We sell a 1U automatic transfer switch for equipment racks, and customers lose power when someone in the rear aisle catches a cord and the plug works loose. We need a retention bracket for the outlet side, sold as an optional accessory.

1. Mounting: four M5 threaded holes in the flat outlet face, on a rectangle 416 mm wide and 23 mm high. The lower pair is 11 mm above the bottom of the 1U space, which is 43.65 mm high.
2. Room: stay inside that height, pass between posts 450 mm apart, and reach no more than 100 mm behind the outlet face.
3. Cords: up to 12, to 10 mm diameter, with C14 or C20 plugs. Outlet layouts vary. Centres lie in one row, 22 mm above the bottom of the space, anywhere within 360 mm and never closer than 32 mm.
4. Plugs: keep the first 25 mm behind the face clear for plug bodies. Boots reach 50 mm.
5. Hold each cord separately, no more than 20 mm sideways from its plug, and keep it there. A tug must not move the plug out by more than 5 mm.
6. Loads, at any cord position, without permanent bending: 100 N along a cord, or 50 N downward. With 20 N of cords spread along it, the bracket must not sag out of the 1U space.
7. Mass: 320 g at most.
8. Fitted and removed from the rear with ordinary hand tools, with the switch running and plugs in. Anything used up per cord must be a common trade item.
9. Indoor rack rooms. No edge may cut a cord. Any metal must be bonded to the chassis, at 0.1 ohm or less.
10. Volume: 3,000 a year.

We are a general metalwork firm with cutting, machining, pressing, welding and finishing, and outside suppliers for castings, mouldings, plating and standard hardware.

The designer's answer:

**What the cords do to it**

The mounting holes sit at the two ends of the switch and the cords lie between them, so whatever holds the cords is a beam a little over 416 mm long. I take 428 mm, the span between end walls just outside the holes. The hard case is a snag: 50 N downward near mid-span gives about 50 × 428 / 4 = 5,350 N·mm. The tug of 100 N runs along the cord, in the plane of a flat shelf, where the shelf is stiff. That case is decided at the anchor itself.

Height is the other constraint. I put the underside 3 mm above the bottom of the 1U space, which leaves the cords room above. The lower holes are then 8 mm up the bracket and the upper ones 31 mm.

**Rod, slots or loops**

The simplest answer is a round bar across the back, with cords tied to it. A bar is no stiffer along the cords than across them, so the tug sizes it: 10,700 N·mm on a 9 mm steel bar (Z = 71.6 mm³) gives 149 MPa, which it would carry. But a tie slides along a smooth bar, so a cord can drift away from its plug, and the brief wants it kept in place.

A flat shelf with pairs of slots fixes the position. The tie then has to be threaded beneath the shelf, where there is 3 mm above the next unit. No finger gets in there.

So I raise small bridges out of the shelf. A common nylon cable tie goes in sideways under the bridge, over the cord and back, all from above. Cutting one tie frees one cord.

Outlets are never closer than 32 mm. With loops at a 30.6 mm pitch, no two outlets share a nearest loop, and no plug is more than 15.3 mm to the side of one. Twelve loops would cover the outlet zone. The 423 mm deck takes 14, and the end two are spares.

**Where the loop row sits**

Boots reach 50 mm behind the face. The loops are centred 57 mm behind it, and the near end of their crest is at 54 mm, so the tie closes on bare cord. The deck ends 33 mm from the face, with a 404 mm recess between two arms. That clears the 25 mm of plug body and leaves some room for fingers. Overall depth is 81 mm.

**The loop as a stop**

A tie pulled tight draws up under the crest. The crest is 6 mm long, measured to its corners before rounding, between legs that slope at 45°, so a 4.8 mm tie has about 1.2 mm of play and a 2.5 mm tie about 3.5 mm. The narrow one is rated at only about 80 N, less than the tug, so the ties must be 4.8 mm wide, rated at about 220 N. A long, flat bridge would let the tie slide much further. The underside is 5.8 mm above the deck, ample for a tie 1.4 mm thick.

The strap is 6.5 mm wide. Treated as an upright portal 7 mm high, the tug gives 100 × 7 / 4 = 175 N·mm at each leg end. Over Z = 1.56 mm³ that is 112 MPa.

The strap is stretched out of the sheet, not bent from spare length. With square corners it would have to stretch 28%, which is all that DC01 is guaranteed to give in a tensile test. With 4 mm inside radii at knees and feet, the edge runs 29.3 mm over a 24.3 mm opening, or 21%. Bulging each foot outward by 0.8 mm at its middle eases the centre of the strap further. I estimate 15 to 17% thinning, to be confirmed at die try-out. At 1.0 mm thick the tug stress becomes 162 MPa.

**Making thin sheet span 428 mm**

The material is cold-rolled DC01, 1.2 mm thick. It forms and welds readily, and its usual yield is about 210 MPa. The bracket comes to about 280 g. In 1.5 mm sheet it would be about 350 g, over the limit. Aluminium of the same thickness would sag three times as far, about 4 mm under the cords, with 3 mm available.

Across a loop only about 19 mm of flat deck still works as a beam, so the edges must do the rest:

- Plain edges: Z is about 5.5 mm³, and the snag gives over 900 MPa.
- Hems pressed flat: about 13 mm³ and 400 MPa.
- Open hems, 4 mm high with a 6 mm return: I is about 72 mm⁴ and Z about 29.5 mm³. At the loop nearest mid-span that is 5,320 / 29.5 = 180 MPa.

The open hem also gives drooping cords a 2 mm outside radius to lie on. The inner hem stops short of the arms, clear of the 3 mm corner radii of the recess.

**Getting the load into four screws**

A snag on an end loop puts about 48 N on one arm, 58 mm from the ear's bend. Flat sheet 10 mm wide would see over 1,100 MPa there. Each end therefore has a triangular gusset, rising to 29 mm at the ear, and the gusset has to be joined to the ear or the bend still carries everything. It starts 8 mm from the deck's outer edge, 2 mm behind the hem. Started at 23.5 mm, it would leave the end loop's outer foot hanging beyond its toe, and I estimate 300 to 390 MPa in the notch there. Measured from the middle of the hem, the toe's lever drops from 20.5 to 5 mm, so the notch should see about a quarter of that, under 100 MPa. A TIG seam closes the 0.4 mm gap between gusset and ear from outside. Two tacks inside each corner hold it while the seam is laid. A small relief clears the place where the two bends meet.

The ears are 12 mm wide with 5.5 mm holes, the medium clearance for M5. With the screw centred in its hole, a 10 mm washer clears the bare gusset by 0.3 mm. In that snag the upper screw sees about 48 × 60 / 28.6 = 101 N, which is little for an M5.

**Making 3,000 a year**

A progressive die for a blank nearly half a metre long is too much tool for this volume. The outline is laser-cut instead. One stroke of a lance-and-form die raises the loops, ears and gussets, stands the hems up and pierces the ear holes. Piercing the formed ears keeps bend error out of the hole pattern. A second die closes the hems to a stop. The die needs flat sheet beside the loops, and there is about 5 mm between each hem and the nearest strap bend.

The order is: cut, form, close hems, tack in a fixture that holds the ears in one plane, weld and dress the seams, brush all edges including the straps, check the hole pattern, clean, mask, and powder coat black. The ears' backs stay bare for bonding. Bought items are ER70S-6 filler wire, four M5 × 8 pan-head screws with toothed washers, and the installer's 4.8 mm ties.

**Check against the brief**

1. Mounting: met, 416 × 23 mm pattern.
2. Room: met at rest. 39 mm high with 3 mm free below and 1.65 mm above, 429 mm wide, 81 mm deep.
3. Cords: met, 14 loops for 12 cords.
4. Plugs: met. 33 mm clear, and ties from 54 mm.
5. Holding: sideways offset met, 15.3 mm at most. Play at the loop is 1.2 mm at worst with 4.8 mm ties. A 10 mm cord leaves its plug about 6 mm above the strap, so tilt of the tie and slip of the cord through it are to be tested against the 5 mm.
6. Loads:
   - Tug: to be tested. I estimate 185 MPa in the corner of an end loop's cut.
   - Snag: missed with the cords on. Under the snag alone, the beam has only about 14% in hand and would bend for good near 60 N. The 20 N of cords adds about 1,060 N·mm at the same loop, and (5,320 + 1,060) / 29.5 = 216 MPa is over the yield. I estimate local peaks of 210 to 240 MPa at the top of the seam, so small spots may yield. Before release, the hems must be taller and the gussets higher at the ear, or the sheet stronger, and the result is then to be tested. The notch at the gusset's toe should stay under 100 MPa, but that figure is scaled by lever alone. DC01's yield is usual, not guaranteed, so each batch is bought on a certificate of at least 210 MPa.
   - Cord weight: to be tested. Sag is 5 × 20 × 428³ / (384 × 210,000 × 72) = 1.35 mm. With 0.25 mm of drop in the screw holes and nearly 0.2 mm of sag from the bracket's own weight, 1.2 mm of the 3 mm is left, enough for an ear 0.8° out of square. A deck set at 2 mm would have only 0.2 mm left, which 0.15° uses up at the outer edge, and welded sheet won't hold that.
7. Mass: met, 280 g.
8. Service: met. Four screws are driven from the rear, and the bracket draws back under the cords once the ties are cut. The screws are not captive and can be dropped, a risk in a running rack that captive screws would remove.
9. Edges: hemmed or brushed, to be inspected. Bonding: to be tested.
10. Volume: not shown. The two dies are meant for it, but die life, the time per bracket for cutting, welding and finishing, and the cost have still to be worked out.

Stiffness is still open. A 50 N snag dips the deck by about 5 mm while it lasts, with 3 mm free, so it can touch the unit below. Either the deck is made stiffer or the buyer agrees to that contact, which I have yet to ask. It is a cord shelf and must not be used as a handle.

The fitting instructions call for ties 4.8 mm wide and rule out narrower ones.

design.py (build123d, millimetres) builds the pieces and their assembly, and ends with product, the parts list, where each made piece names the folder of its shop programs. Its other words: bodies: what moves as one, the first standing still; joins: how the copies of a body hold; order: each copy with the way it comes from, and how far; stands: false if it is held, hung or bolted down; mounted: what a wall, door or bench holds; part_of: the larger machine; carries: the load of its use; yearly: how many are made in a year; spec: the ratings, loads, sizes and flows of such a product; tools: tool points with their payload.

FILE: design.py
"""Cord retention bracket for the outlet face of a 1U rack transfer switch."""
from build123d import *

WIDTH, DEPTH, HEIGHT = 429, 81, 39
T = 1.2                     # cold-rolled sheet
BEND_R = T

# Deck, with an open hem on each long edge, which stiffens it and spares the cords' jackets
DECK_W, DECK_D = 423, 46
HEM_R, HEM_W = 0.8, 6
INNER_HEM_L = 392.5
RECESS_R, STEP_R = 3, 0.5

# Bridge loops for cable ties up to 4.8 x 1.4; a tie drawn up under the short crest has a leg as its stop on each side
LOOPS, LOOP_PITCH, LOOP_Y = 14, 30.6, 24
LOOP_L, LOOP_CREST, LOOP_H = 20, 6, 7       # along the underside of the strap
LOOP_W = 6.5
LOOP_R = 4                  # knees and feet, round enough that the strap stretches without necking
LOOP_BULGE = 0.8            # each leg is rounded across at its foot

# Ears, on the switch maker's own pattern, with ISO 273 medium holes for M5. Their backs are left bare, to bond the
# bracket to the chassis; the installer fits four ISO 7045 M5 x 8 screws on toothed washers
EAR_W, EAR_R = 12, 4.5
HOLE_D, HOLE_SPAN, HOLE_PITCH = 5.5, 416, 23
HOLE_Z = 8                  # sets the deck 3 mm above the bottom of the 1U space, as room to sag

# Gussets, and their corners with the ears; they start just behind the outer hem, which spares their toes
GUSSET_START, GUSSET_H = 8, 29
SEAM_GAP = 0.4              # between gusset and ear, welded shut from outside
RELIEF_W, RELIEF_H = 2.7, 3.5
TACK_LEG, TACK_L = 2.5, 3.5
TACK_Z = (15, 23.5)

BEND_OUT, HEM_OUT = BEND_R + T, HEM_R + T
HEM_LEG = HEM_W - HEM_OUT
SIDE_X, EAR_X = WIDTH / 2, HOLE_SPAN / 2
ARM_X = EAR_X - EAR_W / 2
FOLD_X, FOLD_Y = SIDE_X - BEND_OUT, DEPTH - BEND_OUT
GUSSET_END = DEPTH - T - SEAM_GAP
HOLES = [(EAR_X, HOLE_Z), (EAR_X, HOLE_Z + HOLE_PITCH)]
WINDOW_L = LOOP_L + 2 * (LOOP_BULGE + LOOP_R)
LOOP_X = [LOOP_PITCH * (n - (LOOPS - 1) / 2) for n in range(LOOPS)]


def bend_section():
    """A right-angle bend about its centre, from lying to upright."""
    with BuildSketch() as section:
        Circle(BEND_OUT)
        Circle(BEND_R, mode=Mode.SUBTRACT)
        Rectangle(BEND_OUT, BEND_OUT, align=(Align.MIN, Align.MAX), mode=Mode.INTERSECT)
    return section.sketch


def hem_section():
    """An open hem about the centre of its fold; the return lies on top and points to +x."""
    with BuildSketch() as section:
        Circle(HEM_OUT)
        Circle(HEM_R, mode=Mode.SUBTRACT)
        Rectangle(HEM_OUT, 2 * HEM_OUT, align=(Align.MIN, Align.CENTER), mode=Mode.SUBTRACT)
        with Locations((0, HEM_R)):
            Rectangle(HEM_LEG, T, align=Align.MIN)
    return section.sketch


def loop_section(length):
    """A strap with a length of deck at each foot; it keeps the sheet's thickness"""
    end, foot, knee = WINDOW_L / 2, length / 2, LOOP_CREST / 2
    with BuildSketch() as section:
        with BuildLine():
            under = FilletPolyline((-end, 0), (-foot, 0), (-knee, LOOP_H), (knee, LOOP_H), (foot, 0), (end, 0),
                                   radius=(LOOP_R + T, LOOP_R, LOOP_R, LOOP_R + T))
            offset(under, T, side=Side.LEFT)
        make_face()
    return section.sketch


def strap():
    """One loop, about the middle of its window."""
    with BuildPart() as loop:
        for x, length in ((-LOOP_W / 2, LOOP_L), (0, LOOP_L + 2 * LOOP_BULGE), (LOOP_W / 2, LOOP_L)):
            with BuildSketch(Plane.YZ.offset(x)):
                add(loop_section(length))
        loft()
    return loop.part


def make_bracket(edge_section=hem_section):
    bend, hem, loop = bend_section(), edge_section(), strap()
    with BuildPart() as bracket:
        # Right half of the deck, with its arm
        with BuildSketch() as deck:
            Polygon((0, HEM_OUT), (DECK_W / 2, HEM_OUT), (DECK_W / 2, GUSSET_START), (FOLD_X, GUSSET_START),
                    (FOLD_X, FOLD_Y), (ARM_X, FOLD_Y), (ARM_X, DECK_D), (0, DECK_D), align=None)
            fillet(deck.vertices().sort_by_distance((ARM_X, DECK_D))[0], RECESS_R)
            fillet(deck.vertices().sort_by_distance((DECK_W / 2, GUSSET_START))[0], STEP_R)
        extrude(amount=T)

        # Outer and inner hem
        for y, section, length in ((HEM_OUT, hem, DECK_W), (DECK_D, hem.mirror(Plane.YZ), INNER_HEM_L)):
            with BuildSketch(Plane.YZ), Locations((y, HEM_OUT)):
                add(section)
            extrude(amount=length / 2, dir=(1, 0, 0))

        # Gusset
        with BuildSketch(Plane.XZ.offset(-FOLD_Y)), Locations((FOLD_X, BEND_OUT)):
            add(bend)
        extrude(amount=FOLD_Y - GUSSET_START)
        with BuildSketch(Plane.YZ.offset(SIDE_X)):
            Polygon((GUSSET_START, BEND_OUT), (GUSSET_END, BEND_OUT), (GUSSET_END, GUSSET_H), align=None)
        extrude(amount=-T)

        # Ear
        with BuildSketch(Plane.YZ.offset(ARM_X)), Locations((FOLD_Y, BEND_OUT)):
            add(bend)
        extrude(amount=FOLD_X - ARM_X)
        with BuildSketch(Plane.XZ.offset(-DEPTH)) as ear:
            with Locations((EAR_X, BEND_OUT)):
                Rectangle(EAR_W, HEIGHT - BEND_OUT, align=(Align.CENTER, Align.MIN))
            fillet(ear.vertices().group_by(Axis.Y)[-1], EAR_R)
            with Locations(*HOLES):
                Circle(HOLE_D / 2, mode=Mode.SUBTRACT)
        extrude(amount=T)

        # Relief where the two bends meet
        with Locations((SIDE_X - RELIEF_W, DEPTH - RELIEF_W)):
            Box(RELIEF_W, RELIEF_W, RELIEF_H, align=Align.MIN, mode=Mode.SUBTRACT)
        mirror(about=Plane.YZ)

        # Windows, and the straps raised out of them
        with Locations(*[(x, LOOP_Y) for x in LOOP_X]):
            Box(LOOP_W, WINDOW_L, 2 * T, mode=Mode.SUBTRACT)
            add(loop)
    return bracket.part


def make_tack_weld():
    """A bead of filler metal inside the corner, which holds gusset and ear while their seam is welded."""
    with BuildPart() as tack:
        with BuildSketch(Plane.XZ):
            Ellipse(TACK_LEG, TACK_L / 2)
            split(bisect_by=Plane.YZ)
        revolve(axis=Axis.Z, revolution_arc=90)
    return tack.part


def make_seam_weld():
    """The weld that ties a gusset to its ear, from the relief to the top, dressed flush."""
    with BuildPart() as seam:
        Box(T, SEAM_GAP, GUSSET_H - RELIEF_H, align=(Align.CENTER, Align.MIN, Align.MIN))
    return seam.part


if __name__ == "__main__":
    tack, seam = make_tack_weld(), make_seam_weld()
    assembly = Compound(children=[
        Location((0, 0, 0)) * make_bracket(),  # Bracket-1
        *[Location((side * (SIDE_X - T), DEPTH - T, z), (0, 0, turn)) * tack for side, turn in ((-1, 270), (1, 180)) for z in TACK_Z],  # Tack weld
        *[Location((side * (SIDE_X - T / 2), GUSSET_END, RELIEF_H)) * seam for side in (-1, 1)],  # Seam weld
    ])

TACKS = [f"Tack weld-{n + 1}" for n in range(2 * len(TACK_Z))]
SEAMS = ["Seam weld-1", "Seam weld-2"]
BLACK = "#1c1c1e paint"     # powder coat, over bracket and welds alike
WELD = {"bought": "welding filler wire ER70S-6 1.0", "material": "mild steel S235", "finish": BLACK}
product = {
    "name": "Rack power cord retention bracket",
    "yearly": 3000,
    "pieces": {
        "Bracket": {"folder": "bracket", "material": "steel DC01", "finish": BLACK},
        "Tack weld": WELD,
        "Seam weld": WELD,
    },
    "bodies": {"frame": ["Bracket-1", *TACKS, *SEAMS]},
    "joins": [[name, "Bracket-1", "weld"] for name in TACKS + SEAMS],
    # The welds are laid in place, in a fixture that holds the ears in one plane, and the coat follows them
    "order": [{"put": ["Bracket-1"]}, {"put": TACKS, "from": [0, -1, 0], "travel": DEPTH},
              *[{"put": [name], "from": [side, 0, 0], "travel": EAR_W} for name, side in zip(SEAMS, (-1, 1))]],
    "stands": False,
    "mounted": ["Bracket-1"],
    "part_of": "1U rack transfer switch",
    "carries": [{"on": ["Bracket-1"], "newtons": 20}],      # the cords' weight, spread along the deck; it is no handle
    "spec": {
        "size": [WIDTH, DEPTH, HEIGHT],
        "grams": 280,
        "mates": [["Bracket-1", f"holes {HOLE_SPAN} x {HOLE_PITCH}"]],      # the ears, on the switch's outlet face
        "swap": {"pull": [0, -1, 0], "grip": "Bracket-1", "tools": True},      # once the ties are cut and the four screws are out
        # A tug along one cord, and a snag on one that hangs, at the outer knee of a middle loop and of an end loop
        "loads": [{"on": "Bracket-1", "newtons": newtons, "way": way, "at": [x, LOOP_Y - LOOP_CREST / 2, LOOP_H]}
                  for newtons, way in ((100, [0, -1, 0]), (50, [0, 0, -1])) for x in (LOOP_X[LOOPS // 2], LOOP_X[-1])],
    },
}
